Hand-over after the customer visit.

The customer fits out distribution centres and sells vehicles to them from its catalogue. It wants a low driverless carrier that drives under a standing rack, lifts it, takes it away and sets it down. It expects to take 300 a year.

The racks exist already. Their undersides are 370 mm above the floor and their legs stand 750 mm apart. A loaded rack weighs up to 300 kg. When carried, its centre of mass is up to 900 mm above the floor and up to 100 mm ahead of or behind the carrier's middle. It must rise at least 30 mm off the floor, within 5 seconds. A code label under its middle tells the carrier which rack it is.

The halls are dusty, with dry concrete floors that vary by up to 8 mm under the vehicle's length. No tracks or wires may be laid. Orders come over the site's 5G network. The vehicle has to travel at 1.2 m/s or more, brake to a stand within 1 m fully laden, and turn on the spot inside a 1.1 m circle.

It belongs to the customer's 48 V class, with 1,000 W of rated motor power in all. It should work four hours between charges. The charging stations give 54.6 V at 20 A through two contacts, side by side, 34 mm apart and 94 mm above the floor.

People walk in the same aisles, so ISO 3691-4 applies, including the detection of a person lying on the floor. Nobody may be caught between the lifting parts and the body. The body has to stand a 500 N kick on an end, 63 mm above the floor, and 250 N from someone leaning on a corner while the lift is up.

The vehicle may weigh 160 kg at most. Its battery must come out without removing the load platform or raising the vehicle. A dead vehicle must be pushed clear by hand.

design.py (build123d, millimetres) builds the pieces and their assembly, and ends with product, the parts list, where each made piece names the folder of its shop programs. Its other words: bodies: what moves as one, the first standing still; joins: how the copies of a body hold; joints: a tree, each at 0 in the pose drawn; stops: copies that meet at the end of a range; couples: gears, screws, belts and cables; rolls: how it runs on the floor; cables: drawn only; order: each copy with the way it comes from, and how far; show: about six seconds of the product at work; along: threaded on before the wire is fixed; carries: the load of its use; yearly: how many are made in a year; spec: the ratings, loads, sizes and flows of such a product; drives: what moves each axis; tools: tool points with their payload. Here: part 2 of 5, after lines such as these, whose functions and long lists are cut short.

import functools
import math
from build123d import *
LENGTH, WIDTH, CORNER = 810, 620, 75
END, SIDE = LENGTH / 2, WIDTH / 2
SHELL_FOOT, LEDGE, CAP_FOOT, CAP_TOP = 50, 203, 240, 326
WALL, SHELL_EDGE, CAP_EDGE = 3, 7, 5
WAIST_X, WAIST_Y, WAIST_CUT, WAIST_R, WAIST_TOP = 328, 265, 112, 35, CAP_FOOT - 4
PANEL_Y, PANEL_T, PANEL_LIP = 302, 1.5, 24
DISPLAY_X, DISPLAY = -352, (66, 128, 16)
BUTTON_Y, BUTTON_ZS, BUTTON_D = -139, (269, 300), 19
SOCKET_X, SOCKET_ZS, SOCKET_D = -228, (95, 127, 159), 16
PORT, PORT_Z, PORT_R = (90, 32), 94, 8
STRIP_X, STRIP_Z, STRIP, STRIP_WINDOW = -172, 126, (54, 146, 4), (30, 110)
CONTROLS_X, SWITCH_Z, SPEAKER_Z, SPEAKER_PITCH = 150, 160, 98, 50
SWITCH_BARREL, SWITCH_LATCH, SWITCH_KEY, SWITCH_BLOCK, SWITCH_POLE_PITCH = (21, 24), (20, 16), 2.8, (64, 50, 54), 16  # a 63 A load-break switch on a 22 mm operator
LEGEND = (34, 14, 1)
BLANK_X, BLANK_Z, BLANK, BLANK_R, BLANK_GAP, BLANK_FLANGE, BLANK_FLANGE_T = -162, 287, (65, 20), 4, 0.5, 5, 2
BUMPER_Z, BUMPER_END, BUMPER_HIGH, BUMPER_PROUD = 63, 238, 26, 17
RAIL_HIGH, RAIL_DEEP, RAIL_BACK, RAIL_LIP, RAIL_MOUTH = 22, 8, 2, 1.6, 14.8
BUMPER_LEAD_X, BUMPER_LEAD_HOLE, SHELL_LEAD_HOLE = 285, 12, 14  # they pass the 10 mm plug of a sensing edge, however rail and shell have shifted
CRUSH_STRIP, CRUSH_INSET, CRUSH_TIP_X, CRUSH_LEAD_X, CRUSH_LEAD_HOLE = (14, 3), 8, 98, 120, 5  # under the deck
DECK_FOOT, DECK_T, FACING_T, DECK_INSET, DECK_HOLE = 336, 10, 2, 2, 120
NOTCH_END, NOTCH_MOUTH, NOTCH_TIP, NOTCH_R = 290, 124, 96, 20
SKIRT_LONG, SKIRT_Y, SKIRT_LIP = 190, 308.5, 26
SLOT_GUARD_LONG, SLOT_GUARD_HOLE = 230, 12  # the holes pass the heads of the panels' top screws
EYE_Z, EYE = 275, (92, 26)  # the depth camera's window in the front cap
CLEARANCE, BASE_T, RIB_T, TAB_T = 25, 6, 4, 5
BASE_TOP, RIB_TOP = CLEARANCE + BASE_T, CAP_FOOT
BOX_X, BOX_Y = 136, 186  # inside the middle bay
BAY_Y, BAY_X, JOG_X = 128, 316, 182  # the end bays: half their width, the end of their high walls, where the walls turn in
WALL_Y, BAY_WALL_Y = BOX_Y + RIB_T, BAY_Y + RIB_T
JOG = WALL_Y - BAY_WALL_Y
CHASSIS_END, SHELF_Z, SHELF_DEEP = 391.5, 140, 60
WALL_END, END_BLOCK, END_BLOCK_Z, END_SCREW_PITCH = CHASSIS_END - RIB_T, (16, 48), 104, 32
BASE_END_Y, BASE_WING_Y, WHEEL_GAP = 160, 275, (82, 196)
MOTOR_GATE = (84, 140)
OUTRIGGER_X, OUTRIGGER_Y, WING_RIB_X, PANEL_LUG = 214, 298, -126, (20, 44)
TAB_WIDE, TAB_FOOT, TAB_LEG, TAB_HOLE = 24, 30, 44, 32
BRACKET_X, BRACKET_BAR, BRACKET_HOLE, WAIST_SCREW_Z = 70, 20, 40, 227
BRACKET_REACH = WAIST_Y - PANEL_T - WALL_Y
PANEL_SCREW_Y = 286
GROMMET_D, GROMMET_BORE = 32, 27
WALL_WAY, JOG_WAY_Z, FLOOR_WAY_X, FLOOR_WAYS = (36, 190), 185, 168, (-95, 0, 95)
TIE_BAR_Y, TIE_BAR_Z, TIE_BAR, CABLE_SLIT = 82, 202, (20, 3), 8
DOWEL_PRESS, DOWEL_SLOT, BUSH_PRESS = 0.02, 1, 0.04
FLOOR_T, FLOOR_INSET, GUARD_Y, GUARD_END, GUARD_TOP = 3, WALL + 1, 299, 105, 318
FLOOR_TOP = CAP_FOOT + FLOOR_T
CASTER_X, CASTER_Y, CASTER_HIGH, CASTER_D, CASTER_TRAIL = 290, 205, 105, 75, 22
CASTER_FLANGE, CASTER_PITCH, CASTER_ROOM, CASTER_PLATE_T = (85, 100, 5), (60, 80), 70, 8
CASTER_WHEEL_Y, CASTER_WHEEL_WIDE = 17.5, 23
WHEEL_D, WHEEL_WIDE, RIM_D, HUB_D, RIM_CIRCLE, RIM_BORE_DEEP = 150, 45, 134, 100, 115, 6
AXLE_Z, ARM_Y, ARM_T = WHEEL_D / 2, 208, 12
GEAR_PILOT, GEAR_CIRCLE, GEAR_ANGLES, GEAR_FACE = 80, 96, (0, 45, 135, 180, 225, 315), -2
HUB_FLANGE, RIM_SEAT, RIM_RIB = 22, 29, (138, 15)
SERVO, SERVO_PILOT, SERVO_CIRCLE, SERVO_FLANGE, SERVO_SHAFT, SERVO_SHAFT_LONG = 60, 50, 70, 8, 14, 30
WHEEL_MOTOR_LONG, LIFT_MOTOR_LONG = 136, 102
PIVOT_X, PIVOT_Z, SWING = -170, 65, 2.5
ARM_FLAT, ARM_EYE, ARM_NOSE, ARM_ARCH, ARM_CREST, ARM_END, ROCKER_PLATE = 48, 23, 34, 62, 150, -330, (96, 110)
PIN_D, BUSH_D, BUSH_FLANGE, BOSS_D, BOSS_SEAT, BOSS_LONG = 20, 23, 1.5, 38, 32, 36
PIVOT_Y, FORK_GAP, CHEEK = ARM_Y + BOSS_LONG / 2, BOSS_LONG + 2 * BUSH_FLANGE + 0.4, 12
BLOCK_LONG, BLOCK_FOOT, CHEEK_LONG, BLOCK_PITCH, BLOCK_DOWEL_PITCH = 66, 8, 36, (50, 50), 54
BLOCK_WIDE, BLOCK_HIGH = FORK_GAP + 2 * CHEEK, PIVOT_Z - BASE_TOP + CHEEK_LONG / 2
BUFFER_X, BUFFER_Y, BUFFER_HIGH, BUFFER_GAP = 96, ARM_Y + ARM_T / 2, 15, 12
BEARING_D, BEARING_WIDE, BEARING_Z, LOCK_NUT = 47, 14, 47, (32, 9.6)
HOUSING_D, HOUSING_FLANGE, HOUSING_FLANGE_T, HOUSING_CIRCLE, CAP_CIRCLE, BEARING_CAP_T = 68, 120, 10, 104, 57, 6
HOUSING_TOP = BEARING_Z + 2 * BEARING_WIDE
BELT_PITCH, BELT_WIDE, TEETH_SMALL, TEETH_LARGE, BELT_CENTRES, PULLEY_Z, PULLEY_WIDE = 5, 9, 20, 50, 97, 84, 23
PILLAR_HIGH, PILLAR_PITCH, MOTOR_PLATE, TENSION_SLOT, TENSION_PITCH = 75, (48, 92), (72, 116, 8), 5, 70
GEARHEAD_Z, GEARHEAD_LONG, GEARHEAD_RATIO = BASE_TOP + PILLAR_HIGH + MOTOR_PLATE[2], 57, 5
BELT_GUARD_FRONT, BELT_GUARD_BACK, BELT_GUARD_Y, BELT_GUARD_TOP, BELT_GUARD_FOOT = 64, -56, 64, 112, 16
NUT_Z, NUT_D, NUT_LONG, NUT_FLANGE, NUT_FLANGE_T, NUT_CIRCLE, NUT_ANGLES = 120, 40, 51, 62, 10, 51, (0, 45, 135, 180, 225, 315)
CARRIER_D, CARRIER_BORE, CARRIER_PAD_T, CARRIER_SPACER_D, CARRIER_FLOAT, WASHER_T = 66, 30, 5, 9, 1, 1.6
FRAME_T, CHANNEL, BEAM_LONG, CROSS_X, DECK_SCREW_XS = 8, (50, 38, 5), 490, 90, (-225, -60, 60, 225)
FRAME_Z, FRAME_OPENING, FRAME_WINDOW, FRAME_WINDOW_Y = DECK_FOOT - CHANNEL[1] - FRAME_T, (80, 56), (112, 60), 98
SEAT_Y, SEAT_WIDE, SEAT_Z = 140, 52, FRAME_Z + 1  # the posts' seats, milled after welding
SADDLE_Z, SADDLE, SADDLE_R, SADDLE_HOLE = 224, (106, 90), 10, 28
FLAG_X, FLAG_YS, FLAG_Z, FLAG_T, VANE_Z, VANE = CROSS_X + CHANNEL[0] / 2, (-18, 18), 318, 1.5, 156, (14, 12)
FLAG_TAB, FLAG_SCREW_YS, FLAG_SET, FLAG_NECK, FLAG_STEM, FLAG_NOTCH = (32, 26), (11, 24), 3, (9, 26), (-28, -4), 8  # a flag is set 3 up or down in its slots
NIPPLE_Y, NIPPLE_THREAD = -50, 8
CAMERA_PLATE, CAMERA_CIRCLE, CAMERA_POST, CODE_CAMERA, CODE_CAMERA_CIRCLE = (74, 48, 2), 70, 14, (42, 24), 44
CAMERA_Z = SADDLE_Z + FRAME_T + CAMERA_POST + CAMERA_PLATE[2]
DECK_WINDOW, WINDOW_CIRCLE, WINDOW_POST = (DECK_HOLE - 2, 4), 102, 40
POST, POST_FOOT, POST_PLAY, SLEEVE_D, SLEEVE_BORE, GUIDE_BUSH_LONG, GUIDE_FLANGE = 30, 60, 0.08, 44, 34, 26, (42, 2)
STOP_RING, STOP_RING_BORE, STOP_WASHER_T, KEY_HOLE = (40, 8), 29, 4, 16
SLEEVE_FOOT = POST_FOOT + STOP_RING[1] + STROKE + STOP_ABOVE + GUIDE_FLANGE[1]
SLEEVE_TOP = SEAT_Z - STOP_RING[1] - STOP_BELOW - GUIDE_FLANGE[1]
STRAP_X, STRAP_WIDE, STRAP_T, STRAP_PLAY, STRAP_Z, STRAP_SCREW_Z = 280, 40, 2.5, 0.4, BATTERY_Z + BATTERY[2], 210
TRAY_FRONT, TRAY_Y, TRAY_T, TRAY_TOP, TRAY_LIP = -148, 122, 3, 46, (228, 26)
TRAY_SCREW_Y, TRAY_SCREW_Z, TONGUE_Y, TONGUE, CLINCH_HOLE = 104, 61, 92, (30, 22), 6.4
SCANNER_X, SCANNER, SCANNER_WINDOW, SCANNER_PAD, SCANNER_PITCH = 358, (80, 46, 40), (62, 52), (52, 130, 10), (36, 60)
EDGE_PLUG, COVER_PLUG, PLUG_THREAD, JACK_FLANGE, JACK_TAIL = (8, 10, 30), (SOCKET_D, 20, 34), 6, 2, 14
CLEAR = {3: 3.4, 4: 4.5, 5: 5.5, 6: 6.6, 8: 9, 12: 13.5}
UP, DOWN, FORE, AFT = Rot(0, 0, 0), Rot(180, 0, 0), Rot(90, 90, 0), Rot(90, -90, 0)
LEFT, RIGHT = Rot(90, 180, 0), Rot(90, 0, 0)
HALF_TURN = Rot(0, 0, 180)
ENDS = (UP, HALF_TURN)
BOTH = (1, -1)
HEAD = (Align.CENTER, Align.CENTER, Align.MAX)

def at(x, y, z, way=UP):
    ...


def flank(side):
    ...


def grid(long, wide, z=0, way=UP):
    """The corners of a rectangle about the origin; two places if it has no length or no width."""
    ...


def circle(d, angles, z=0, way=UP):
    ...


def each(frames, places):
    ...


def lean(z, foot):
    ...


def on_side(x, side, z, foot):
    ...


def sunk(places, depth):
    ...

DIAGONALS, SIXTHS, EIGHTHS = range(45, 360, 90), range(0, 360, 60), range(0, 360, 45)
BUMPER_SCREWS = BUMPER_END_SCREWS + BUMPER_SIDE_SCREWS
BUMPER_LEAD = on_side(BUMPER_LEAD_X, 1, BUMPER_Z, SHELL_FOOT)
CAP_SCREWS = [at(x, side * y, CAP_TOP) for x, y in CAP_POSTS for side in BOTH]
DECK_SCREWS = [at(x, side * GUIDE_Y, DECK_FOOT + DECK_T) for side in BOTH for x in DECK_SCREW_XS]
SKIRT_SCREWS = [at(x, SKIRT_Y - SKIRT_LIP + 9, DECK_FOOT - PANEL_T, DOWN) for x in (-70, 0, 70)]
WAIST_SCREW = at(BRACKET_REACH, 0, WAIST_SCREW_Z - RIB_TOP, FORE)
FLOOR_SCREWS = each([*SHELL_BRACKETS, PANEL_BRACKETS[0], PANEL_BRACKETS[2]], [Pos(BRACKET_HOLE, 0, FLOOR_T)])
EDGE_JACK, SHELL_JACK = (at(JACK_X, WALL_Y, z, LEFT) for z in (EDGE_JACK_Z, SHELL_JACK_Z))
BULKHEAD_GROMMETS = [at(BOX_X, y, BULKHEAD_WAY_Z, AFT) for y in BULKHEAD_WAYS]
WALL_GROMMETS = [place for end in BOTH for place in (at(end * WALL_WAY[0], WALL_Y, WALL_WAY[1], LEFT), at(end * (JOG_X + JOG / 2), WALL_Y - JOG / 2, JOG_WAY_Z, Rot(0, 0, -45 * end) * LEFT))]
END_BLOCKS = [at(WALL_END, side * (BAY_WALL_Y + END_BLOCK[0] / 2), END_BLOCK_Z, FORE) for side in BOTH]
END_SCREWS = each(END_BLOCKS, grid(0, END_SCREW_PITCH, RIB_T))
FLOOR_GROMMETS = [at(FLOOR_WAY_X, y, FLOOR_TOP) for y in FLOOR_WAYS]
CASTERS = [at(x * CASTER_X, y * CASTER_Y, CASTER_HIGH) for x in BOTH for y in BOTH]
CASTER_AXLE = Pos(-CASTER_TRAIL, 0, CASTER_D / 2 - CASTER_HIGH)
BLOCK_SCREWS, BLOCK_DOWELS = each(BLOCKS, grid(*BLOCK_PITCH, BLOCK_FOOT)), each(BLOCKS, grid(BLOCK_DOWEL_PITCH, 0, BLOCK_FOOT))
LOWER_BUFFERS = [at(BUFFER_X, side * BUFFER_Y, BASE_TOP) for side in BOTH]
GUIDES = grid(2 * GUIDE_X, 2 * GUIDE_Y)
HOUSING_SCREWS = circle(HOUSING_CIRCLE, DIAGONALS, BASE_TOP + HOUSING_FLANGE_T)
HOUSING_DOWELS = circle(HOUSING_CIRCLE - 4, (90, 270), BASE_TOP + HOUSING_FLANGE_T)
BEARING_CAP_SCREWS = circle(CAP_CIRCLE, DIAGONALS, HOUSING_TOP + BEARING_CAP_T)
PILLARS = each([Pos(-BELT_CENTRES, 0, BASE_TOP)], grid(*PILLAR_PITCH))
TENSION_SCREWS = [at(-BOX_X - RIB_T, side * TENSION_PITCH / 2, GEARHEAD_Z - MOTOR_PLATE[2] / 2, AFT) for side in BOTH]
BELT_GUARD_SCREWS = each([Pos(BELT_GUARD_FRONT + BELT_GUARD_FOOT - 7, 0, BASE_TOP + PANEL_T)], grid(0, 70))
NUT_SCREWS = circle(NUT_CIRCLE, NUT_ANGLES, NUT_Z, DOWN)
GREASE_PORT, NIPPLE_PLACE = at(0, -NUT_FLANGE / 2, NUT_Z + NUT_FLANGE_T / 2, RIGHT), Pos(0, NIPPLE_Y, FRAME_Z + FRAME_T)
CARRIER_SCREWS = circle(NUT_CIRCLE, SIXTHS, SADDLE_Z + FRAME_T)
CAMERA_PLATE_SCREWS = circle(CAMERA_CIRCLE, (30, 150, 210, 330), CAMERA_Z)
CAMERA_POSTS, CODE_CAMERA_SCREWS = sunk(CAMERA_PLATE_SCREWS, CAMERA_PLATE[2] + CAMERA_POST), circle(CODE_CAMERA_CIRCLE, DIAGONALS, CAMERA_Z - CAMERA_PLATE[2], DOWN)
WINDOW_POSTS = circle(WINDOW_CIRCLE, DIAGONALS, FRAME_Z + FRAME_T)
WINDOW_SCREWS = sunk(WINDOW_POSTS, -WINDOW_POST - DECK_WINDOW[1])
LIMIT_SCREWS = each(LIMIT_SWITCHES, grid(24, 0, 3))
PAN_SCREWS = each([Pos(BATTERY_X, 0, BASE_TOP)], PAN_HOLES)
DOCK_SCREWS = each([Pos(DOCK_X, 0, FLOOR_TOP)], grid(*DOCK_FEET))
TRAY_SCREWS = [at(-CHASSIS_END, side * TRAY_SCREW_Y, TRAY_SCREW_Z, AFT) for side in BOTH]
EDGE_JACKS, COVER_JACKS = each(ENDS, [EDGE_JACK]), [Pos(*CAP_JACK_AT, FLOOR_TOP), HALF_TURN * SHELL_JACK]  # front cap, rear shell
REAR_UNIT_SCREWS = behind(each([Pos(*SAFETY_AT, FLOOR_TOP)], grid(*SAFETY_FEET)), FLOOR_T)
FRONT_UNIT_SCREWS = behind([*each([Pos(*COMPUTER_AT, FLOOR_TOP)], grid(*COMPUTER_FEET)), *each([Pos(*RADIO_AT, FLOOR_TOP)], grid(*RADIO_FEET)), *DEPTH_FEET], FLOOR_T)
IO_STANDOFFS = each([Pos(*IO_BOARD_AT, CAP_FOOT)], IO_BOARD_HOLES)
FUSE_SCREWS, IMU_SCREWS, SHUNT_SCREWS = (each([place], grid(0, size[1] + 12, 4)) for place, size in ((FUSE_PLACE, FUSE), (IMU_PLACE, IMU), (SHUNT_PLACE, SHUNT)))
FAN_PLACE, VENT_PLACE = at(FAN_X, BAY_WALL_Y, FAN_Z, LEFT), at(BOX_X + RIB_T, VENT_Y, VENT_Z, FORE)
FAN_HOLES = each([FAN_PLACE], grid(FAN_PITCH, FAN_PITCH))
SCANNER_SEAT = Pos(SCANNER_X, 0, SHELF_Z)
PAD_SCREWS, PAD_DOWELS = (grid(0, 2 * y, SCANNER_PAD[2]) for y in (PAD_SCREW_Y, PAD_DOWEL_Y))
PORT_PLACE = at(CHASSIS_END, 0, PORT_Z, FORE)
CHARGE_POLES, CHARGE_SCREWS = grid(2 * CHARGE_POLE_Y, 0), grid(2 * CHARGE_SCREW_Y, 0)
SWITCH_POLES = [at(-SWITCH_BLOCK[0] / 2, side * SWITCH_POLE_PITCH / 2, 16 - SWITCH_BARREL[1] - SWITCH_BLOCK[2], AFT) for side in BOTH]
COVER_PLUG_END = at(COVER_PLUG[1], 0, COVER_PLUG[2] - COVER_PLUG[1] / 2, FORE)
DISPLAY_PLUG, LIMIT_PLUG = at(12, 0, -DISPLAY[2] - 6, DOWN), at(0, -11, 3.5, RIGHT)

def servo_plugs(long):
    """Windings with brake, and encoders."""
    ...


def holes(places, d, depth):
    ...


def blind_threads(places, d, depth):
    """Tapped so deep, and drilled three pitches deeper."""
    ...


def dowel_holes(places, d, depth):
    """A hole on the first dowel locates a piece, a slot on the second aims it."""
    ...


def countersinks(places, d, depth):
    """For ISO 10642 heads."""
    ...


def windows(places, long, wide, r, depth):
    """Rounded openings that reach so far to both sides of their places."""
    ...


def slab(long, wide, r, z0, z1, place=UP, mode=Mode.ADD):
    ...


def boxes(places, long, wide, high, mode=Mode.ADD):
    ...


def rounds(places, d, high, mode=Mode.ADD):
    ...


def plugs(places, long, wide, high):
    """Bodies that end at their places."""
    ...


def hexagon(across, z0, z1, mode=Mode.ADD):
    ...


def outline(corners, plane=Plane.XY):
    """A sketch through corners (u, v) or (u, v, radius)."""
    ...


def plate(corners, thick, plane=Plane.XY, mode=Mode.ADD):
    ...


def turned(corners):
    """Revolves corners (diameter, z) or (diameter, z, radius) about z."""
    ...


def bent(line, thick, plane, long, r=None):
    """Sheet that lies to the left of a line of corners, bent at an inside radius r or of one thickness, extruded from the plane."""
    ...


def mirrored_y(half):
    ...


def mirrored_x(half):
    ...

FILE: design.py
def make_slot_guard():
    """Welded on a side panel's ledge; it shuts the scanner slot under a skirt, flush with the lips behind the skirt"""
    with BuildPart() as guard:
        bent([(WAIST_Y + 8, LEDGE), (GUARD_Y, LEDGE), (GUARD_Y, WAIST_TOP)], PANEL_T, Plane.YZ.offset(-SLOT_GUARD_LONG / 2), SLOT_GUARD_LONG)
        holes([at(x, GUARD_Y, WAIST_SCREW_Z, LEFT) for x in (BRACKET_X, -BRACKET_X)], SLOT_GUARD_HOLE, PANEL_T)
    return guard.part


def make_dark_strip():
    """Plastic window for the antenna behind it."""
    with BuildPart() as strip:
        slab(*STRIP[:2], 2, 0, STRIP[2])
    return strip.part


def make_legend_plate():
    with BuildPart() as legend:
        slab(*LEGEND[:2], 2, 0, LEGEND[2])
    return legend.part


def make_blanking_plate():
    """Closes the spare opening in the rear cap, flush; its flange is bonded behind the wall."""
    with BuildPart() as blank:
        slab(*[size - 2 * BLANK_GAP for size in BLANK], BLANK_R - BLANK_GAP, -WALL, 0)
        slab(*[size + 2 * BLANK_FLANGE for size in BLANK], BLANK_R, -WALL - BLANK_FLANGE_T, -WALL)
    return blank.part


def make_port_cover():
    """Steel lid over the hand charging sockets, held by two magnets; a push on its upper edge tips it out."""
    with BuildPart() as cover:
        slab(PORT[0] - 2, PORT[1] - 2, PORT_R - 1, 0, PANEL_T)
    return cover.part


def make_camera_window():
    with BuildPart() as pane:
        slab(EYE[0] + 12, EYE[1] + 12, 8, 0, 2)
    return pane.part


RAIL_SECTION = mirrored_y([(0, RAIL_HIGH / 2), (RAIL_DEEP, RAIL_HIGH / 2), (RAIL_DEEP, RAIL_MOUTH / 2), (RAIL_DEEP - RAIL_LIP, RAIL_MOUTH / 2),
                           (RAIL_DEEP - RAIL_LIP, RAIL_HIGH / 2 - RAIL_LIP), (RAIL_BACK, RAIL_HIGH / 2 - RAIL_LIP)])


def round_the_end(section, start, mode=Mode.ADD):
    """Sweeps a section (out from the shell, up) round the end, from x = start on one side to the same on the other."""
    inset = lean(BUMPER_Z, SHELL_FOOT)
    with BuildLine() as path:
        FilletPolyline(*[(x, y, BUMPER_Z) for x, y in mirrored_y([(END - inset, SIDE - inset), (start, SIDE - inset)])], radius=CORNER - inset)
    sweep(outline(section, Plane(on_side(start, -1, BUMPER_Z, SHELL_FOOT) * Rot(0, -90, 0))), path.line, mode=mode)


def make_bumper_rail():
    """Extruded C rail that the sensing edge clips into; it is bent in T4 and aged to T6 afterwards."""
    with BuildPart() as rail:
        round_the_end(RAIL_SECTION, BUMPER_END + 1)
        holes(sunk(BUMPER_SCREWS, -RAIL_BACK), CLEAR[6], RAIL_BACK + 0.5)
        holes(sunk([BUMPER_LEAD], -RAIL_BACK), BUMPER_LEAD_HOLE, RAIL_BACK + 0.5)
    return rail.part


def make_sensing_edge():
    top, back, leg = BUMPER_HIGH / 2, RAIL_DEEP, RAIL_MOUTH / 2
    hook = RAIL_DEEP - RAIL_LIP
    section = [(BUMPER_PROUD, top, 6), (1, top), (1, RAIL_HIGH / 2), (back, RAIL_HIGH / 2), (back, leg), (hook, leg), (hook, leg + 0.7), (3, leg - 1), (3, leg - 2.2), (back, leg - 2.2)]
    with BuildPart() as edge:
        round_the_end(mirrored_y(section), BUMPER_END)
        round_the_end(mirrored_y([(BUMPER_PROUD - 2.5, top - 3, 2.5), (back + 2.5, top - 3)]), BUMPER_END + 4, Mode.SUBTRACT)
    return edge.part


def crush_strip(turn):
    """Lies on a cap under all of the deck's rim, from skirt to skirt; whatever the deck presses on it stops the lift"""
    wide, thick = CRUSH_STRIP
    with BuildPart() as strip:
        with BuildSketch(Plane.XY.offset(CAP_TOP)):
            add(outline(deck_plan(CRUSH_INSET)))
            offset(amount=-wide, mode=Mode.SUBTRACT)
        extrude(amount=thick, dir=(0, 0, 1))
        boxes([turn * Pos(CRUSH_TIP_X + END / 2, 0, CAP_TOP)], END, LENGTH, thick, Mode.INTERSECT)
    return strip.part


def make_crush_strip():
    return crush_strip(UP)


def make_rear_crush_strip():
    """It follows the deck's notch round the display."""
    return crush_strip(HALF_TURN)


def deck_plan(inset=DECK_INSET):
    end, side = END - inset, SIDE - inset
    return mirrored_y([(end, side, CORNER - inset), (-end, side, CORNER - inset), (-end, NOTCH_MOUTH, NOTCH_R), (-NOTCH_END, NOTCH_TIP, NOTCH_R)])


def make_deck():
    with BuildPart() as deck:
        plate(deck_plan(), DECK_T, Plane.XY.offset(DECK_FOOT))
        holes([Pos(0, 0, DECK_FOOT + DECK_T)], DECK_HOLE, DECK_T)
        countersinks(DECK_SCREWS, 8, DECK_T)
        holes(each(ENDS, SKIRT_SCREWS), 5, DECK_T + PANEL_T)
    return deck.part


def make_deck_facing():
    with BuildPart() as facing:
        plate(deck_plan(), FACING_T, Plane.XY.offset(DECK_FOOT + DECK_T))
        holes([Pos(0, 0, DECK_FOOT + DECK_T + FACING_T)], DECK_HOLE, FACING_T)
        holes(sunk(DECK_SCREWS, -FACING_T), 20, FACING_T)
    return facing.part


def make_skirt():
    with BuildPart() as skirt:
        bent([(SKIRT_Y, CAP_FOOT), (SKIRT_Y, DECK_FOOT), (SKIRT_Y - SKIRT_LIP, DECK_FOOT)], PANEL_T, Plane.YZ.offset(-SKIRT_LONG / 2), SKIRT_LONG)
        holes(SKIRT_SCREWS, CLEAR[5], PANEL_T)
    return skirt.part


def make_camera_plate():
    """Carries the code camera in the saddle, above the ball screw; it lifts out through the deck's hole"""
    with BuildPart() as floor:
        slab(*CAMERA_PLATE[:2], 6, CAMERA_Z - CAMERA_PLATE[2], CAMERA_Z)
        holes(CODE_CAMERA_SCREWS, CLEAR[3], CAMERA_PLATE[2])
        holes(CAMERA_PLATE_SCREWS, CLEAR[4], CAMERA_PLATE[2])
    return floor.part


def make_deck_window():
    """Fills the deck's hole, sunk under its face; it comes out upward, for greasing and for the camera"""
    d, thick = DECK_WINDOW
    with BuildPart() as pane:
        rounds([Pos(0, 0, FRAME_Z + FRAME_T + WINDOW_POST)], d, thick)
        holes(WINDOW_SCREWS, CLEAR[4], thick)
    return pane.part


# Bought controls in the covers; z = 0 is the panel's face


def make_stop_button():
    with BuildPart() as button:
        turned([(0, -30), (19, -30), (19, -16), (22, -16), (22, 0), (28, 0), (28, 4), (18, 6), (18, 9), (30, 10), (30, 16, 2.5), (16, 19, 20), (0, 19)])
    return button.part


def make_push_button():
    with BuildPart() as button:
        turned([(0, -30), (16, -30), (16, -18), (BUTTON_D, -18), (BUTTON_D, 0), (23, 0), (23, 2), (20, 4), (16, 4), (16, 3), (14, 3), (14, 5), (0, 5.5)])
    return button.part


def make_panel_socket():
    """M16 socket under its screw cap."""
    with BuildPart() as socket:
        turned([(0, -18), (13, -18), (13, -12), (SOCKET_D, -12), (SOCKET_D, 0), (24, 0), (24, 2), (21, 2), (21, 7, 1.5), (0, 7)])
    return socket.part


def make_jack(d):
    """Panel socket: a nut holds its tail, and a plug's ring screws onto its nose"""
    nose = JACK_FLANGE + PLUG_THREAD
    with BuildPart() as jack:
        turned([(0, -JACK_TAIL), (d - 1, -JACK_TAIL), (d, 0.5 - JACK_TAIL), (d, 0), (d + 4, 0), (d + 4, JACK_FLANGE), (d, JACK_FLANGE), (d, nose - 0.5), (d - 1, nose), (0, nose)])
    return jack.part


def make_edge_plug():
    """Moulded on the flying lead of a sensing edge"""
    bore, d, long = EDGE_PLUG
    with BuildPart() as plug:
        turned([(bore, 0), (d, 0), (d, 10), (d - 1, 10), (d - 1, long - 10), (d - 4, long), (0, long), (0, PLUG_THREAD + 1), (bore, PLUG_THREAD + 1)])
    return plug.part


def make_cover_plug():
    """An elbow that gathers all the leads of a cover"""
    bore, d, long = COVER_PLUG
    with BuildPart() as plug:
        turned([(bore, 0), (d, 0), (d, 12), (d - 2, 12), (d - 2, long, 3), (0, long), (0, PLUG_THREAD + 1), (bore, PLUG_THREAD + 1)])
        rounds(sunk([COVER_PLUG_END], d), d - 4, d)
    return plug.part


def make_panel_nut(d):
    with BuildPart() as nut:
        hexagon(d + 4, 0, 4)
        holes([Pos(0, 0, 4)], d, 4)
    return nut.part


def make_main_switch():
    """The isolator's operator: a lug keys it in the panel, and its barrel has a groove and a keyway for the switch block."""
    (d, long), (groove, latch) = SWITCH_BARREL, SWITCH_LATCH
    with BuildPart() as switch:
        turned([(8, 6.1 - long), (13.2, 6.1 - long), (13.2, -long), (groove, -long), (d, 1 - long), (d, -latch - 2), (groove, -latch - 2), (groove, -latch), (d, -latch),
                (d, -12), (22, -12), (22, 0), (44, 0), (44, 2), (38, 5), (8, 5)])
        boxes([at(0, 11, 0, DOWN)], SWITCH_KEY, SWITCH_KEY, PANEL_T - 0.2)
        boxes([Pos(0, d / 2, -long)], SWITCH_KEY + 0.2, SWITCH_KEY + 0.2, long - latch, Mode.SUBTRACT)
    return switch.part


def make_switch_block():
    """Latches onto the operator from behind; its two poles are linked in series, so both leads leave on one side"""
    (d, long), (groove, latch), (wide, high, deep) = SWITCH_BARREL, SWITCH_LATCH, SWITCH_BLOCK
    bore, mouth = d + 0.2, 3 - latch
    with BuildPart() as block:
        slab(wide - 8, high, 3, -long - deep, -long)
        plugs(each(ENDS, SWITCH_POLES), 14, 20, 4)
        turned([(bore, -long), (bore, -latch - 1.8), (groove, -latch - 1.8), (groove, -latch - 1.2), (bore, -latch), (bore, mouth - 0.5), (bore + 1, mouth), (bore + 4, mouth), (bore + 4, -long)])
        boxes([Rot(0, 0, angle) * Pos(bore / 2, 0, -long) for angle in DIAGONALS], 6, 1.5, long, Mode.SUBTRACT)
        boxes([Pos(0, d / 2, -long)], SWITCH_KEY, SWITCH_KEY, 5)
        holes([Pos(0, 0, -long)], 8, 12)
    return block.part


def make_switch_handle():
    """Its square end turns the cam in the switch block."""
    collar = 2 - SWITCH_BARREL[1]
    with BuildPart() as handle:
        turned([(0, collar), (13, collar), (13, collar + 4), (7.9, collar + 4), (7.9, 5.1), (30, 5.1), (28, 10), (0, 10)])
        boxes([at(0, 0, collar, DOWN)], 5, 5, 12)
        slab(38, 9, 4, 8, 20, Rot(0, 0, -45))
    return handle.part


def make_display():
    """5 inch touch panel, bonded into the rear cap by its glass."""
    with BuildPart() as display:
        slab(*DISPLAY[:2], 4, 0, 1.5)
        slab(DISPLAY[0] - 10, DISPLAY[1] - 8, 4, -DISPLAY[2], 0)
        slab(DISPLAY[0] - 14, DISPLAY[1] - 16, 1, 1.2, 1.5, mode=Mode.SUBTRACT)
        plugs([DISPLAY_PLUG], 12, 20, 6)
    return display.part


def make_speaker():
    with BuildPart() as speaker:
        turned([(0, 9), (16, 9), (52, 1), (52, 0), (56, 0), (56, 4), (30, 14), (30, 20), (0, 20)])
        for place in grid(SPEAKER_PITCH, SPEAKER_PITCH):
            slab(15, 15, 4, 0, 2, place * Pos(place.position * -0.1))
        holes(grid(SPEAKER_PITCH, SPEAKER_PITCH, 2), CLEAR[3], 2)
    return speaker.part


def make_antenna():
    with BuildPart() as antenna:
        slab(22, 100, 3, 0, 5)
    return antenna.part


# Chassis: laser-cut plates, MIG-welded in a fixture


def make_base_plate():
    quarter = [(CHASSIS_END, BASE_END_Y, 8), (OUTRIGGER_X + RIB_T + 3, BASE_END_Y), (OUTRIGGER_X + RIB_T + 3, BASE_WING_Y, 3),
               (WHEEL_GAP[0], BASE_WING_Y, 8), (WHEEL_GAP[0], WHEEL_GAP[1], 8)]
    half = mirrored_x(quarter)
    with BuildPart() as base:
        plate(mirrored_y(half), BASE_T, Plane.XY.offset(CLEARANCE))
        holes([Pos(caster.position.X, caster.position.Y, BASE_TOP) for caster in CASTERS], 2 * CASTER_ROOM, BASE_T)
        for places, d in ((BLOCK_SCREWS + HOUSING_SCREWS + PILLARS + LOWER_BUFFERS, 6), (PAN_SCREWS, 5), (IMU_SCREWS + SHUNT_SCREWS + BELT_GUARD_SCREWS, 4),
                          (HOUSING_DOWELS, 8 - DOWEL_PRESS), (BLOCK_DOWELS, 6 - DOWEL_PRESS), (GUIDES, KEY_HOLE)):
            holes([Pos(place.position.X, place.position.Y, BASE_TOP) for place in places], d, BASE_T)
    return base.part


def air_slots(place):
    """No finger passes them."""
    for x, long in ((6, 54), (18, 40)):
        windows(each([place], grid(2 * x, 0)), 8, long, 3.9, RIB_T)


def make_side_wall():
    """Runs the whole length: wide round the lift, narrow between the casters."""
    line = mirrored_x([(WALL_END, BAY_WALL_Y), (JOG_X + JOG, BAY_WALL_Y), (JOG_X, WALL_Y)])
    with BuildPart() as wall:
        bent(line, RIB_T, Plane.XY.offset(BASE_TOP), RIB_TOP - BASE_TOP)
        windows([at(0, WALL_Y, BASE_TOP, LEFT)], MOTOR_GATE[0], 2 * (MOTOR_GATE[1] - BASE_TOP), 15, RIB_T)
        for end in BOTH:
            windows([at(end * CHASSIS_END, BAY_WALL_Y, RIB_TOP, LEFT)], 2 * (CHASSIS_END - BAY_X), 2 * (RIB_TOP - SHELF_Z + 2 * RIB_T), 10, RIB_T)
            windows([at(end * STRAP_X, BAY_WALL_Y, RIB_TOP, LEFT)], STRAP_WIDE + 6, 2 * (RIB_TOP - STRAP_Z + 5), 2, RIB_T)
            holes([at(end * STRAP_X, BAY_WALL_Y, STRAP_SCREW_Z, LEFT)], 4, RIB_T)
        holes(WALL_GROMMETS, GROMMET_D, RIB_T)
        air_slots(FAN_PLACE)
        holes(FAN_HOLES, 4, RIB_T)
        holes(each([HALF_TURN], sunk(FUSE_SCREWS, 4)), 4, RIB_T)
        holes([EDGE_JACK], EDGE_PLUG[0] + 0.2, RIB_T)
        holes([SHELL_JACK], SOCKET_D + 0.2, RIB_T)
    return wall.part


def make_bulkhead():
    with BuildPart() as bulkhead:
        plate(mirrored_x([(BOX_Y, BASE_TOP, 2), (BOX_Y, RIB_TOP, 2)]), RIB_T, Plane.YZ.offset(BOX_X))
        holes(BULKHEAD_GROMMETS, GROMMET_D, RIB_T)
        air_slots(VENT_PLACE)
        holes(each([HALF_TURN], TENSION_SCREWS), CLEAR[4], RIB_T)
        holes(sunk(LIMIT_SCREWS, 3), 3, RIB_T)
        windows([at(BOX_X, side * TONGUE_Y, TRAY_TOP - TRAY_T / 2, FORE) for side in BOTH], TONGUE[0] + 3, TRAY_T + 1, 1, RIB_T)  # for the tray's tongues
    return bulkhead.part


def make_end_wall():
    """Closes a bay and carries its scanner; it is dowelled, and comes off endways to free the battery or the tray."""
    half = BAY_WALL_Y - 1
    with BuildPart() as wall:
        bent([(CHASSIS_END, BASE_TOP + 0.5), (CHASSIS_END, SHELF_Z), (CHASSIS_END - SHELF_DEEP, SHELF_Z)], RIB_T, Plane.XZ.offset(-half), 2 * half)
        slab(2 * (BAY_WALL_Y + END_BLOCK[0]), END_BLOCK[1], 4, 0, RIB_T, at(WALL_END, 0, END_BLOCK_Z, FORE))
        holes(END_SCREWS, CLEAR[6], RIB_T)
        holes(sunk(END_BLOCKS, -RIB_T), 6, RIB_T)
        holes(each([HALF_TURN], TRAY_SCREWS), CLEAR[6], RIB_T)  # M5, with play for the tray's bends
        holes(each([PORT_PLACE], CHARGE_POLES), SOCKET_D + 0.2, RIB_T)
        holes(each([PORT_PLACE], CHARGE_SCREWS), 3, RIB_T)
        holes(sunk(each([SCANNER_SEAT], PAD_SCREWS), SCANNER_PAD[2]), 4, RIB_T)
        holes(sunk(each([SCANNER_SEAT], PAD_DOWELS), SCANNER_PAD[2]), 4 - DOWEL_PRESS, RIB_T)
    return wall.part


def make_end_block():
    """Welded outside the end of a side wall; the end wall lies on z = 0."""
    bar, long = END_BLOCK
    with BuildPart() as block:
        Box(bar, long, bar, align=HEAD)
        holes(grid(0, END_SCREW_PITCH), 6, bar)
        holes([UP], 6 - DOWEL_PRESS, bar)
    return block.part


def make_outrigger():
    root = JOG_X + WALL_Y - OUTRIGGER_X
    with BuildPart() as rib:
        plate([(root, BASE_TOP), (BASE_WING_Y - 5, BASE_TOP), (OUTRIGGER_Y, SHELL_FOOT, 5), (OUTRIGGER_Y, CASTER_HIGH - 15, 5), (BASE_WING_Y - 5, CASTER_HIGH), (root, CASTER_HIGH)],
              RIB_T, Plane.YZ.offset(-RIB_T / 2))
    return rib.part


def make_wing_rib():
    """Stiffens the base ahead of a pivot block, as the outrigger does behind it; the arm passes over it."""
    edge, step, top = BASE_WING_Y - 5, ARM_Y - 6, SHELL_FOOT + PANEL_T
    with BuildPart() as rib:
        plate([(WALL_Y, BASE_TOP), (edge, BASE_TOP), (BASE_WING_Y, top), (step, top, 4), (step - 4, CASTER_HIGH, 4), (WALL_Y, CASTER_HIGH)], RIB_T, Plane.YZ.offset(-RIB_T / 2))
    return rib.part


def make_panel_lug():
    """Welded on the end of a wing rib, low enough for the rocker to slide in over it; about the side panel's screw."""
    wide, long = PANEL_LUG
    with BuildPart() as lug:
        slab(wide, long, 3, 0, TAB_T, Pos(0, OUTRIGGER_Y - PANEL_SCREW_Y - long / 2, 0))
        holes([Pos(0, 0, TAB_T)], 5, TAB_T)
    return lug.part


def make_caster_plate():
    """Lies on the outrigger and against the side wall; z = 0 is its middle, so that it serves both hands."""
    near, far, out = OUTRIGGER_X - 8, CASTER_X + 55, CASTER_Y + 58
    with BuildPart() as pad:
        plate([(far, BAY_WALL_Y), (far, out, 20), (near, out, 4), (near, JOG_X + WALL_Y - near), (JOG_X + JOG, BAY_WALL_Y, 6)], CASTER_PLATE_T, Plane.XY.offset(-CASTER_PLATE_T / 2))
        holes(each([Pos(CASTER_X, CASTER_Y, CASTER_PLATE_T / 2)], grid(*CASTER_PITCH)), 8, CASTER_PLATE_T)
    return pad.part


def make_cover_tab():
    """Tapped angle for a cover's screw, about that screw."""
    with BuildPart() as tab:
        bent([(TAB_HOLE, -TAB_FOOT), (TAB_HOLE, 0), (TAB_HOLE - TAB_LEG, 0)], TAB_T, Plane.XZ.offset(-TAB_WIDE / 2), TAB_WIDE)
        holes([UP], 5, TAB_T)
    return tab.part


def make_waist_bracket():
    """Stands out from the top of a side wall: a cap floor lies on it, the waist is screwed to its end."""
    with BuildPart() as bracket:
        boxes([Pos(BRACKET_REACH / 2, 0, -BRACKET_BAR)], BRACKET_REACH, BRACKET_BAR, BRACKET_BAR)
        blind_threads([WAIST_SCREW, Pos(BRACKET_HOLE, 0, 0)], 5, 11)
    return bracket.part


def make_tie_bar():
    """Spans the lift bay; the cables that cross it are tied to its slots."""
    high, thick = TIE_BAR
    with BuildPart() as bar:
        slab(2 * BOX_X, high, 1, -thick / 2, thick / 2)
        windows([Pos(x, 0, 0) for x in range(-100, 101, 50)], 8, 4, 1.9, thick)
    return bar.part


def make_buffer_shelf():
    root = WALL_Y - BUFFER_Y
    with BuildPart() as shelf:
        plate(mirrored_x([(14, root), (14, 14, 8)]), BASE_T)
        holes([Pos(0, 0, BASE_T)], 6, BASE_T)
    return shelf.part


def cap_floor(turn, unit_screws):
    """Ceiling of the scanner slot and floor of a cap; its lips stand behind the skirts."""
    edge = FLOOR_INSET
    plan = mirrored_y([(END - edge, SIDE - edge, CORNER - edge), (GUARD_END + 4, SIDE - edge, 2), (GUARD_END + 4, GUARD_Y - 10), (0.5, GUARD_Y - 10),
                       (0.5, BOX_Y + 1.5, 2), (BOX_X + 1.5, BOX_Y + 1.5, 4)])
    with BuildPart() as floor:
        plate(plan, FLOOR_T, Plane(turn).offset(CAP_FOOT))
        for side in BOTH:
            line = [(side * y, z) for y, z in ((GUARD_Y - 12, CAP_FOOT), (GUARD_Y, CAP_FOOT), (GUARD_Y, GUARD_TOP))][::side]
            bent(line, FLOOR_T, Plane(turn * Location(Plane.YZ.offset(0.5))), GUARD_END - 0.5)
        holes(each([turn], FLOOR_GROMMETS), GROMMET_D, FLOOR_T)
        boxes([turn * Pos((BOX_X + FLOOR_WAY_X) / 2, y, CAP_FOOT) for y in FLOOR_WAYS], FLOOR_WAY_X - BOX_X, CABLE_SLIT, FLOOR_T, Mode.SUBTRACT)  # the cables slip out sideways
        holes(each([turn], FLOOR_SCREWS + sunk(CAP_SCREWS, CAP_TOP - FLOOR_TOP)), CLEAR[5], FLOOR_T)
        holes(unit_screws, CLEAR[4], FLOOR_T)
    return floor.part


def make_front_floor():
    with BuildPart() as floor:
        add(cap_floor(UP, FRONT_UNIT_SCREWS + DOCK_SCREWS))
        holes(COVER_JACKS[:1], SOCKET_D + 0.2, FLOOR_T)
    return floor.part

def make_rear_floor():
    with BuildPart() as floor:
        add(cap_floor(HALF_TURN, REAR_UNIT_SCREWS))
        holes(sunk(IO_STANDOFFS, -FLOOR_T), 4.2, FLOOR_T)
    return floor.part


# Drive modules


def make_arm():
    """The rocker, about the wheel's axle: its nose lies between the buffers, it arches over the wing rib, and behind the pivot it rises over the outrigger to the caster."""
    nose, tip, knee, flat = ARM_NOSE / 2, BUFFER_X + 16, 14 - OUTRIGGER_X, ARM_FLAT - 6
    eye, arch, seat, crest = (z - AXLE_Z for z in (PIVOT_Z - ARM_EYE, ARM_ARCH, CASTER_HIGH + CASTER_PLATE_T, ARM_CREST))
    top = [(PIVOT_X + 70, ARM_FLAT, 60), (knee, crest, 40), (knee - 35, crest, 40), (ARM_END, seat + 12, 5), (ARM_END, seat)]
    under = [(knee - 3, seat, 10), (PIVOT_X - 26, eye, 18), (PIVOT_X + 20, eye, 15), (PIVOT_X + 30, arch, 10), (-80, arch, 25), (-flat, -ARM_FLAT, 15)]
    with BuildPart() as arm:
        plate(mirrored_y([(tip, nose, 5), (BUFFER_X - 26, nose, 15), (flat, ARM_FLAT, 15)]) + top + under, ARM_T)
        holes([Pos(0, 0, ARM_T)], GEAR_PILOT, ARM_T)
        holes([Pos(PIVOT_X, PIVOT_Z - AXLE_Z, ARM_T)], BOSS_SEAT, ARM_T)
        holes(circle(GEAR_CIRCLE, GEAR_ANGLES, ARM_T), CLEAR[6], ARM_T)
    return arm.part


def make_rocker_plate():
    """Welded under the arm's rear end; a caster is bolted to it."""
    with BuildPart() as pad:
        slab(*ROCKER_PLATE, 10, 0, CASTER_PLATE_T)
        holes(grid(*CASTER_PITCH, CASTER_PLATE_T), 8, CASTER_PLATE_T)
    return pad.part


def make_pivot_boss():
    """Welded into the arm, then bored H7 for the bushes."""
    half, seat = BOSS_LONG / 2, BOSS_SEAT - 0.4
    with BuildPart() as boss:
        turned([(BUSH_D + 1, -half), (seat - 1, -half), (seat, 1 - half), (seat, ARM_T - half), (BOSS_D, ARM_T - half), (BOSS_D, half - 0.5), (BOSS_D - 1, half),
                (BUSH_D + 1, half), (BUSH_D, half - 0.5), (BUSH_D, 0.5 - half)])
    return boss.part


def make_pivot_block():
    with BuildPart() as block:
        boxes([UP], BLOCK_LONG, BLOCK_WIDE, BLOCK_FOOT)
        boxes(grid(0, FORK_GAP + CHEEK), CHEEK_LONG, CHEEK, BLOCK_HIGH)
        holes([at(0, BLOCK_WIDE / 2, PIVOT_Z - BASE_TOP, LEFT)], PIN_D, BLOCK_WIDE)
        holes(grid(*BLOCK_PITCH, BLOCK_FOOT), CLEAR[6], BLOCK_FOOT)
        dowel_holes(grid(BLOCK_DOWEL_PITCH, 0, BLOCK_FOOT), 6, BLOCK_FOOT)
    return block.part


def make_pivot_pin():
    """The grooves take DIN 471 rings 20 x 1.2."""
    d, groove = PIN_D - 0.04, BLOCK_WIDE / 2
    half = [(d, groove), (19, groove), (19, groove + 1.3), (d, groove + 1.3), (d, groove + 2.8), (d - 1, groove + 3.3), (0, groove + 3.3)]
    with BuildPart() as pin:
        turned(mirrored_y(half))
    return pin.part


def rim_rib():
    d, wide = RIM_RIB
    low, high = (WHEEL_WIDE - wide) / 2, (WHEEL_WIDE + wide) / 2
    return [(RIM_D, low - 1), (d, low), (d, high), (RIM_D, high + 1)]


def make_rim():
    """A sliding fit on the gearbox's hub; the tread is bonded to it and keyed by its rib."""
    with BuildPart() as rim:
        turned([(HUB_D + 1.6, 0), (RIM_D - 1, 0), (RIM_D, 0.5), *rim_rib(), (RIM_D, WHEEL_WIDE - 0.5), (RIM_D - 1, WHEEL_WIDE), (HUB_D + 1.6, WHEEL_WIDE), (HUB_D, WHEEL_WIDE - 0.8), (HUB_D, 0.8)])
        holes(circle(RIM_CIRCLE, EIGHTHS, WHEEL_WIDE), CLEAR[5], WHEEL_WIDE)
        holes(circle(RIM_CIRCLE, EIGHTHS, WHEEL_WIDE), 10, RIM_BORE_DEEP)
    return rim.part


def make_tread():
    crown = 0.4
    with BuildPart() as tread:
        turned([(RIM_D, 0.5), (WHEEL_D - 2 * crown, 0.5, 3), (WHEEL_D, WHEEL_WIDE / 2), (WHEEL_D - 2 * crown, WHEEL_WIDE - 0.5, 3), (RIM_D, WHEEL_WIDE - 0.5), *rim_rib()[::-1]])
    return tread.part


# Bought drive units


def servo_case(long):
    """Flange at z = 0; behind it the windings, the spring-applied brake and the encoder, with a plug for each pair."""
    with BuildPart() as case:
        slab(SERVO, SERVO, 4, -SERVO_FLANGE, 0)
        slab(SERVO, SERVO, 4, 48 - long, -SERVO_FLANGE)
        slab(SERVO - 2, SERVO - 2, 4, 20 - long, 48 - long)
        slab(SERVO - 6, SERVO - 6, 8, -long, 20 - long)
        with BuildSketch(Plane.XY.offset(-SERVO_FLANGE)) as reliefs:
            with Locations(*circle(SERVO_CIRCLE + 12, DIAGONALS)):
                Circle(12)
        extrude(reliefs.sketch, amount=-long, mode=Mode.SUBTRACT)
        rounds([UP], SERVO_PILOT - 0.04, 3)
        plugs(servo_plugs(long), 22, 18, 16)
        holes(circle(SERVO_CIRCLE, DIAGONALS), CLEAR[5], SERVO_FLANGE)
        add(servo_rotor(long, 0.1), mode=Mode.SUBTRACT)
    return case.part


def servo_rotor(long, play=0):
    """Shaft, magnets, brake disc and encoder disc."""
    steps = [(SERVO_SHAFT, SERVO_SHAFT_LONG), (15, 0), (33, -14), (15, 54 - long), (42, 38 - long), (8, 33 - long), (34, 12 - long), (0, 10 - long)]
    corners = [(0, SERVO_SHAFT_LONG)]
    for (d, z), (after, end) in zip(steps, steps[1:]):
        corners += [(d + 2 * play, z + play * (1 if d > corners[-1][0] else -1)), (d + 2 * play, end + play * (1 if after > d else -1))]
    with BuildPart() as rotor:
        turned(corners + [(0, corners[-1][1])])
        if not play:
            keyway(SERVO_SHAFT, 5, 18, 19)
    return rotor.part


def keyway(shaft, wide, long, z):
    """DIN 6885 seat, on the +x side."""
    with BuildSketch(Plane.YZ.offset(shaft / 2 - 0.6 * wide)) as seat:
        with Locations((0, z)):
            SlotOverall(long, wide, rotation=90)
    extrude(seat.sketch, amount=wide, mode=Mode.SUBTRACT)


def hub_keyway(shaft, wide, z0, z1):
    boxes([Pos(shaft / 2 - 0.05 * wide, 0, z0)], wide, wide, z1 - z0, Mode.SUBTRACT)


def make_key(wide, long):
    with BuildPart() as key:
        with BuildSketch(Plane.YZ):
            SlotOverall(long, wide, rotation=90)
        extrude(amount=wide)
    return key.part


def make_wheel_motor():
    return servo_case(WHEEL_MOTOR_LONG)


def make_wheel_rotor():
    return servo_rotor(WHEEL_MOTOR_LONG)


def make_lift_motor():
    return servo_case(LIFT_MOTOR_LONG)


def make_lift_rotor():
    return servo_rotor(LIFT_MOTOR_LONG)


def make_sun_shaft(long):
    """A gearbox's input, from the motor's flange."""
    with BuildPart() as sun:
        turned([(SERVO_SHAFT, 6), (26, 6), (26, 34), (12, 34), (12, long), (0, long), (0, 31), (SERVO_SHAFT, 31)])
        hub_keyway(SERVO_SHAFT, 5, 6, 31)
    return sun.part


def make_hub_gearbox():
    """The fixed part, from the arm's inner face: motor flange, pilot, mounting flange and the spindle that the hub runs on."""
    seat = GEAR_FACE
    with BuildPart() as gearbox:
        turned([(SERVO_PILOT, seat), (GEAR_PILOT - 1, seat), (GEAR_PILOT - 0.04, seat + 0.5), (GEAR_PILOT - 0.04, ARM_T), (110, ARM_T), (110, HUB_FLANGE - 1), (72, HUB_FLANGE - 1), (72, 65),
                (12.2, 65), (12.2, seat + 34.1), (26.2, seat + 34.1), (26.2, seat + 5.9), (20, seat + 5.9), (20, seat + 4), (SERVO_PILOT, seat + 4)])
        holes(circle(GEAR_CIRCLE, GEAR_ANGLES, HUB_FLANGE - 1), 6, HUB_FLANGE - 1 - ARM_T)
        holes(circle(SERVO_CIRCLE, DIAGONALS, seat, DOWN), 5, 11)
    return gearbox.part


def make_wheel_hub():
    cover = RIM_SEAT + WHEEL_WIDE
    with BuildPart() as hub:
        turned([(72.1, HUB_FLANGE), (128, HUB_FLANGE), (128, RIM_SEAT), (HUB_D - 0.05, RIM_SEAT), (HUB_D - 0.05, cover), (90, cover), (88, cover + 2), (0, cover + 2), (0, 66), (72.1, 66)])
        holes(circle(RIM_CIRCLE, EIGHTHS, RIM_SEAT), 5, RIM_SEAT - HUB_FLANGE)
        holes(circle(40, EIGHTHS, cover + 2), 6, 2)
    return hub.part


def make_gearhead():
    """From its output flange; the motor is at -z."""
    seat = -GEARHEAD_LONG
    with BuildPart() as gearhead:
        slab(SERVO, SERVO, 4, -12, 0)
        slab(SERVO, SERVO, 4, seat, seat + 16)
        rounds([Pos(0, 0, seat)], SERVO - 2, GEARHEAD_LONG)
        rounds([UP], SERVO_PILOT - 0.04, 3)
        holes([at(0, 0, seat, DOWN)], SERVO_PILOT, 4)
        holes([at(0, 0, seat, DOWN)], 20, 6)
        rounds([Pos(0, 0, seat + 5.9)], 26.2, 28.2, Mode.SUBTRACT)
        holes([at(0, 0, seat, DOWN)], 12.2, 42)
        rounds([Pos(0, 0, seat + 41)], 40.2, 8.1, Mode.SUBTRACT)
        holes([Pos(0, 0, 3)], 17.1, 12)
        holes(circle(SERVO_CIRCLE, DIAGONALS) + circle(SERVO_CIRCLE, DIAGONALS, seat, DOWN), 5, 11)
    return gearhead.part


def make_gearhead_shaft():
    carrier, shoulder = 41.1 - GEARHEAD_LONG, GEARHEAD_Z - PULLEY_Z - PULLEY_WIDE
    with BuildPart() as shaft:
        turned([(0, carrier), (40, carrier), (40, carrier + 7.9), (17, carrier + 7.9), (17, shoulder), (SERVO_SHAFT, shoulder), (SERVO_SHAFT, SERVO_SHAFT_LONG), (0, SERVO_SHAFT_LONG)])
        keyway(SERVO_SHAFT, 5, 16, 20)
        holes([Pos(0, 0, SERVO_SHAFT_LONG)], 5, 12)
    return shaft.part


def make_caster_flange():
    thick = CASTER_FLANGE[2]
    with BuildPart() as flange:
        slab(*CASTER_FLANGE[:2], 10, -thick, 0)
        turned([(0, -thick), (66, -thick), (66, -11), (62, -13), (16, -13), (16, -17), (26, -17), (26, -20), (0, -20)])
        holes(grid(*CASTER_PITCH), CLEAR[8], thick)
    return flange.part


def make_caster_fork():
    x, z = CASTER_AXLE.position.X, CASTER_AXLE.position.Z
    with BuildPart() as fork:
        turned([(0, -24), (58, -24), (62, -21), (62, -13.05), (16.1, -13.05), (16.1, -16.95), (26.1, -16.95), (26.1, -20.1), (0, -20.1)])
        plate([(24, -24), (-28, -24), (x - 14, z - 14, 12), (x + 16, z - 14, 12)], 11, Plane.XZ.offset(-5.5))
        rounds([CASTER_AXLE * at(0, 27, 0, RIGHT)], 12, 54)
        for side in BOTH:
            rounds([CASTER_AXLE * at(0, side * 25.1, 0, flank(side))], 24, 3)
    return fork.part


def make_caster_wheel():
    half = CASTER_WHEEL_WIDE / 2
    with BuildPart() as wheel:
        turned([(12.1, -half), (CASTER_D, -half, 3), (CASTER_D, half, 3), (56, half), (52, half - 4), (12.1, half - 4)])
    return wheel.part


# Lift


def make_bearing_housing():
    """Its mouth takes the socket for the lock nut."""
    flange, top, mouth, shoulder = BASE_TOP + HOUSING_FLANGE_T, HOUSING_TOP, 46, BEARING_Z - 5
    with BuildPart() as housing:
        turned([(mouth, BASE_TOP), (HOUSING_FLANGE - 1, BASE_TOP), (HOUSING_FLANGE, BASE_TOP + 0.5), (HOUSING_FLANGE, flange - 0.5), (HOUSING_FLANGE - 1, flange), (HOUSING_D + 4, flange),
                (HOUSING_D, flange + 2), (HOUSING_D, top - 0.5), (HOUSING_D - 1, top), (BEARING_D + 1, top), (BEARING_D, top - 0.5), (BEARING_D, BEARING_Z), (40, BEARING_Z),
                (40, shoulder), (mouth, shoulder - 1)])
        holes(HOUSING_SCREWS, CLEAR[6], HOUSING_FLANGE_T)
        dowel_holes(HOUSING_DOWELS, 8, HOUSING_FLANGE_T)
        blind_threads(sunk(BEARING_CAP_SCREWS, BEARING_CAP_T), 4, 9)
    return housing.part


def make_bearing_cap():
    top = HOUSING_TOP + BEARING_CAP_T
    with BuildPart() as cap:
        turned([(40, HOUSING_TOP), (HOUSING_D + 2, HOUSING_TOP), (HOUSING_D + 2, top - 0.5), (HOUSING_D + 1, top), (40, top)])
        countersinks(BEARING_CAP_SCREWS, 4, BEARING_CAP_T)
    return cap.part


def make_motor_plate():
    """Two screws through the bulkhead draw it along its pillars, and keep the belts tight."""
    long, wide, thick = MOTOR_PLATE
    with BuildPart() as pad:
        slab(long, wide, 6, -thick, 0)
        holes([UP], SERVO_PILOT, thick)
        countersinks(circle(SERVO_CIRCLE, DIAGONALS, -thick, DOWN), 5, thick)
        blind_threads([at(-long / 2, side * TENSION_PITCH / 2, -thick / 2, AFT) for side in BOTH], 4, 13)
        with BuildSketch():
            with Locations(*grid(*PILLAR_PITCH)):
                SlotCenterToCenter(TENSION_SLOT, CLEAR[6])
        extrude(amount=-thick, mode=Mode.SUBTRACT)
    return pad.part


def make_belt_guard():
    """Drops over the nut carrier and stands on the base; its sides run on past the motor's pillars."""
    front, side, top = BELT_GUARD_FRONT, BELT_GUARD_Y, BELT_GUARD_TOP
    with BuildPart() as guard:
        bent(mirrored_x([(side, BASE_TOP), (side, top)]), PANEL_T, Plane.YZ.offset(BELT_GUARD_BACK), front - 4 - BELT_GUARD_BACK)
        bent([(front + BELT_GUARD_FOOT, BASE_TOP + PANEL_T), (front, BASE_TOP + PANEL_T), (front, top), (front - 10, top)], PANEL_T, Plane.XZ.offset(6 - side), 2 * side - 12)
        for y in (side - PANEL_T, -side):
            plate([(BELT_GUARD_BACK, BASE_TOP), (BELT_GUARD_BACK, top - 5), (4 - BOX_X, top - 5, 5), (4 - BOX_X, BASE_TOP, 5)], PANEL_T, Plane.XZ.offset(y))
        holes([Pos(0, 0, top)], CARRIER_D + 4, PANEL_T)
        holes(BELT_GUARD_SCREWS, CLEAR[4], PANEL_T)
    return guard.part


def make_nut_carrier():
    """Stands on the ball nut's flange and shrouds the screw."""
    foot, top = NUT_Z + NUT_FLANGE_T, SADDLE_Z - CARRIER_PAD_T
    with BuildPart() as carrier:
        turned([(NUT_D + 1, foot), (CARRIER_D - 1, foot), (CARRIER_D, foot + 0.5), (CARRIER_D, top - 0.5), (CARRIER_D - 1, top),
                (CARRIER_BORE, top), (CARRIER_BORE, NUT_Z + NUT_LONG + 4), (NUT_D, NUT_Z + NUT_LONG + 4), (NUT_D, foot + 0.5)])
        blind_threads(sunk(NUT_SCREWS, NUT_FLANGE_T) + sunk(CARRIER_SCREWS, FRAME_T + CARRIER_PAD_T), 6, 17)
    return carrier.part


def make_carrier_pad():
    """The lift frame floats on it, so that the guides take its tilt and the ball nut only its weight: 3 Nm for a milliradian."""
    with BuildPart() as pad:
        turned([(CARRIER_BORE, 0), (CARRIER_D, 0), (CARRIER_D, CARRIER_PAD_T), (CARRIER_BORE, CARRIER_PAD_T)])
        holes(circle(NUT_CIRCLE, SIXTHS, CARRIER_PAD_T), CARRIER_SPACER_D, CARRIER_PAD_T)
    return pad.part


def make_guide_sleeve():
    """Tube welded into a corner of the lift bay; then its top, the seat of the lower stop, is faced, and it is bored H7 for the bushes."""
    bore, foot, top = SLEEVE_BORE, SLEEVE_FOOT, SLEEVE_TOP
    with BuildPart() as sleeve:
        turned([(bore + 2, foot), (SLEEVE_D, foot), (SLEEVE_D, top), (bore + 2, top), (bore, top - 1), (bore, foot + 1)])
    return sleeve.part


def make_guide_post():
    """Finds its place in its bushes before the screw at its top draws it square onto its milled seat."""
    with BuildPart() as post:
        turned([(0, POST_FOOT), (POST - 2, POST_FOOT), (POST, POST_FOOT + 1), (POST, SEAT_Z - 0.5), (POST - 1, SEAT_Z), (0, SEAT_Z)])
        blind_threads([Pos(0, 0, SEAT_Z)], 12, 22)
        blind_threads([at(0, 0, POST_FOOT, DOWN)], 8, 19)
    return post.part


def frame_blank():
    top, side = FRAME_Z + FRAME_T, SEAT_Y + SEAT_WIDE
    with BuildPart() as pad:
        slab(2 * BOX_X, 2 * side, 8, FRAME_Z, top)
        windows(grid(0, 2 * FRAME_WINDOW_Y, top), *FRAME_WINDOW, 15, FRAME_T)
        windows([Pos(0, 0, top)], *FRAME_OPENING, 8, FRAME_T)  # over the code camera
        windows([Pos(BOX_X, y, top) for y in FLAG_YS], 2 * (BOX_X - FLAG_X - FLAG_NECK[0] + 3), FLAG_NOTCH, 3, FRAME_T)
        holes(WINDOW_POSTS, 4, FRAME_T)
        holes([NIPPLE_PLACE], NIPPLE_THREAD, FRAME_T)
        holes(sunk(GUIDES, -top), CLEAR[12], FRAME_T)
    return pad.part


def make_frame_plate():
    """The seats of all four posts are milled in one plane once the frame is welded."""
    with BuildPart() as pad:
        add(frame_blank())
        boxes(grid(0, 2 * SEAT_Y + SEAT_WIDE, FRAME_Z), 2 * BOX_X, SEAT_WIDE, SEAT_Z - FRAME_Z, Mode.SUBTRACT)
    return pad.part
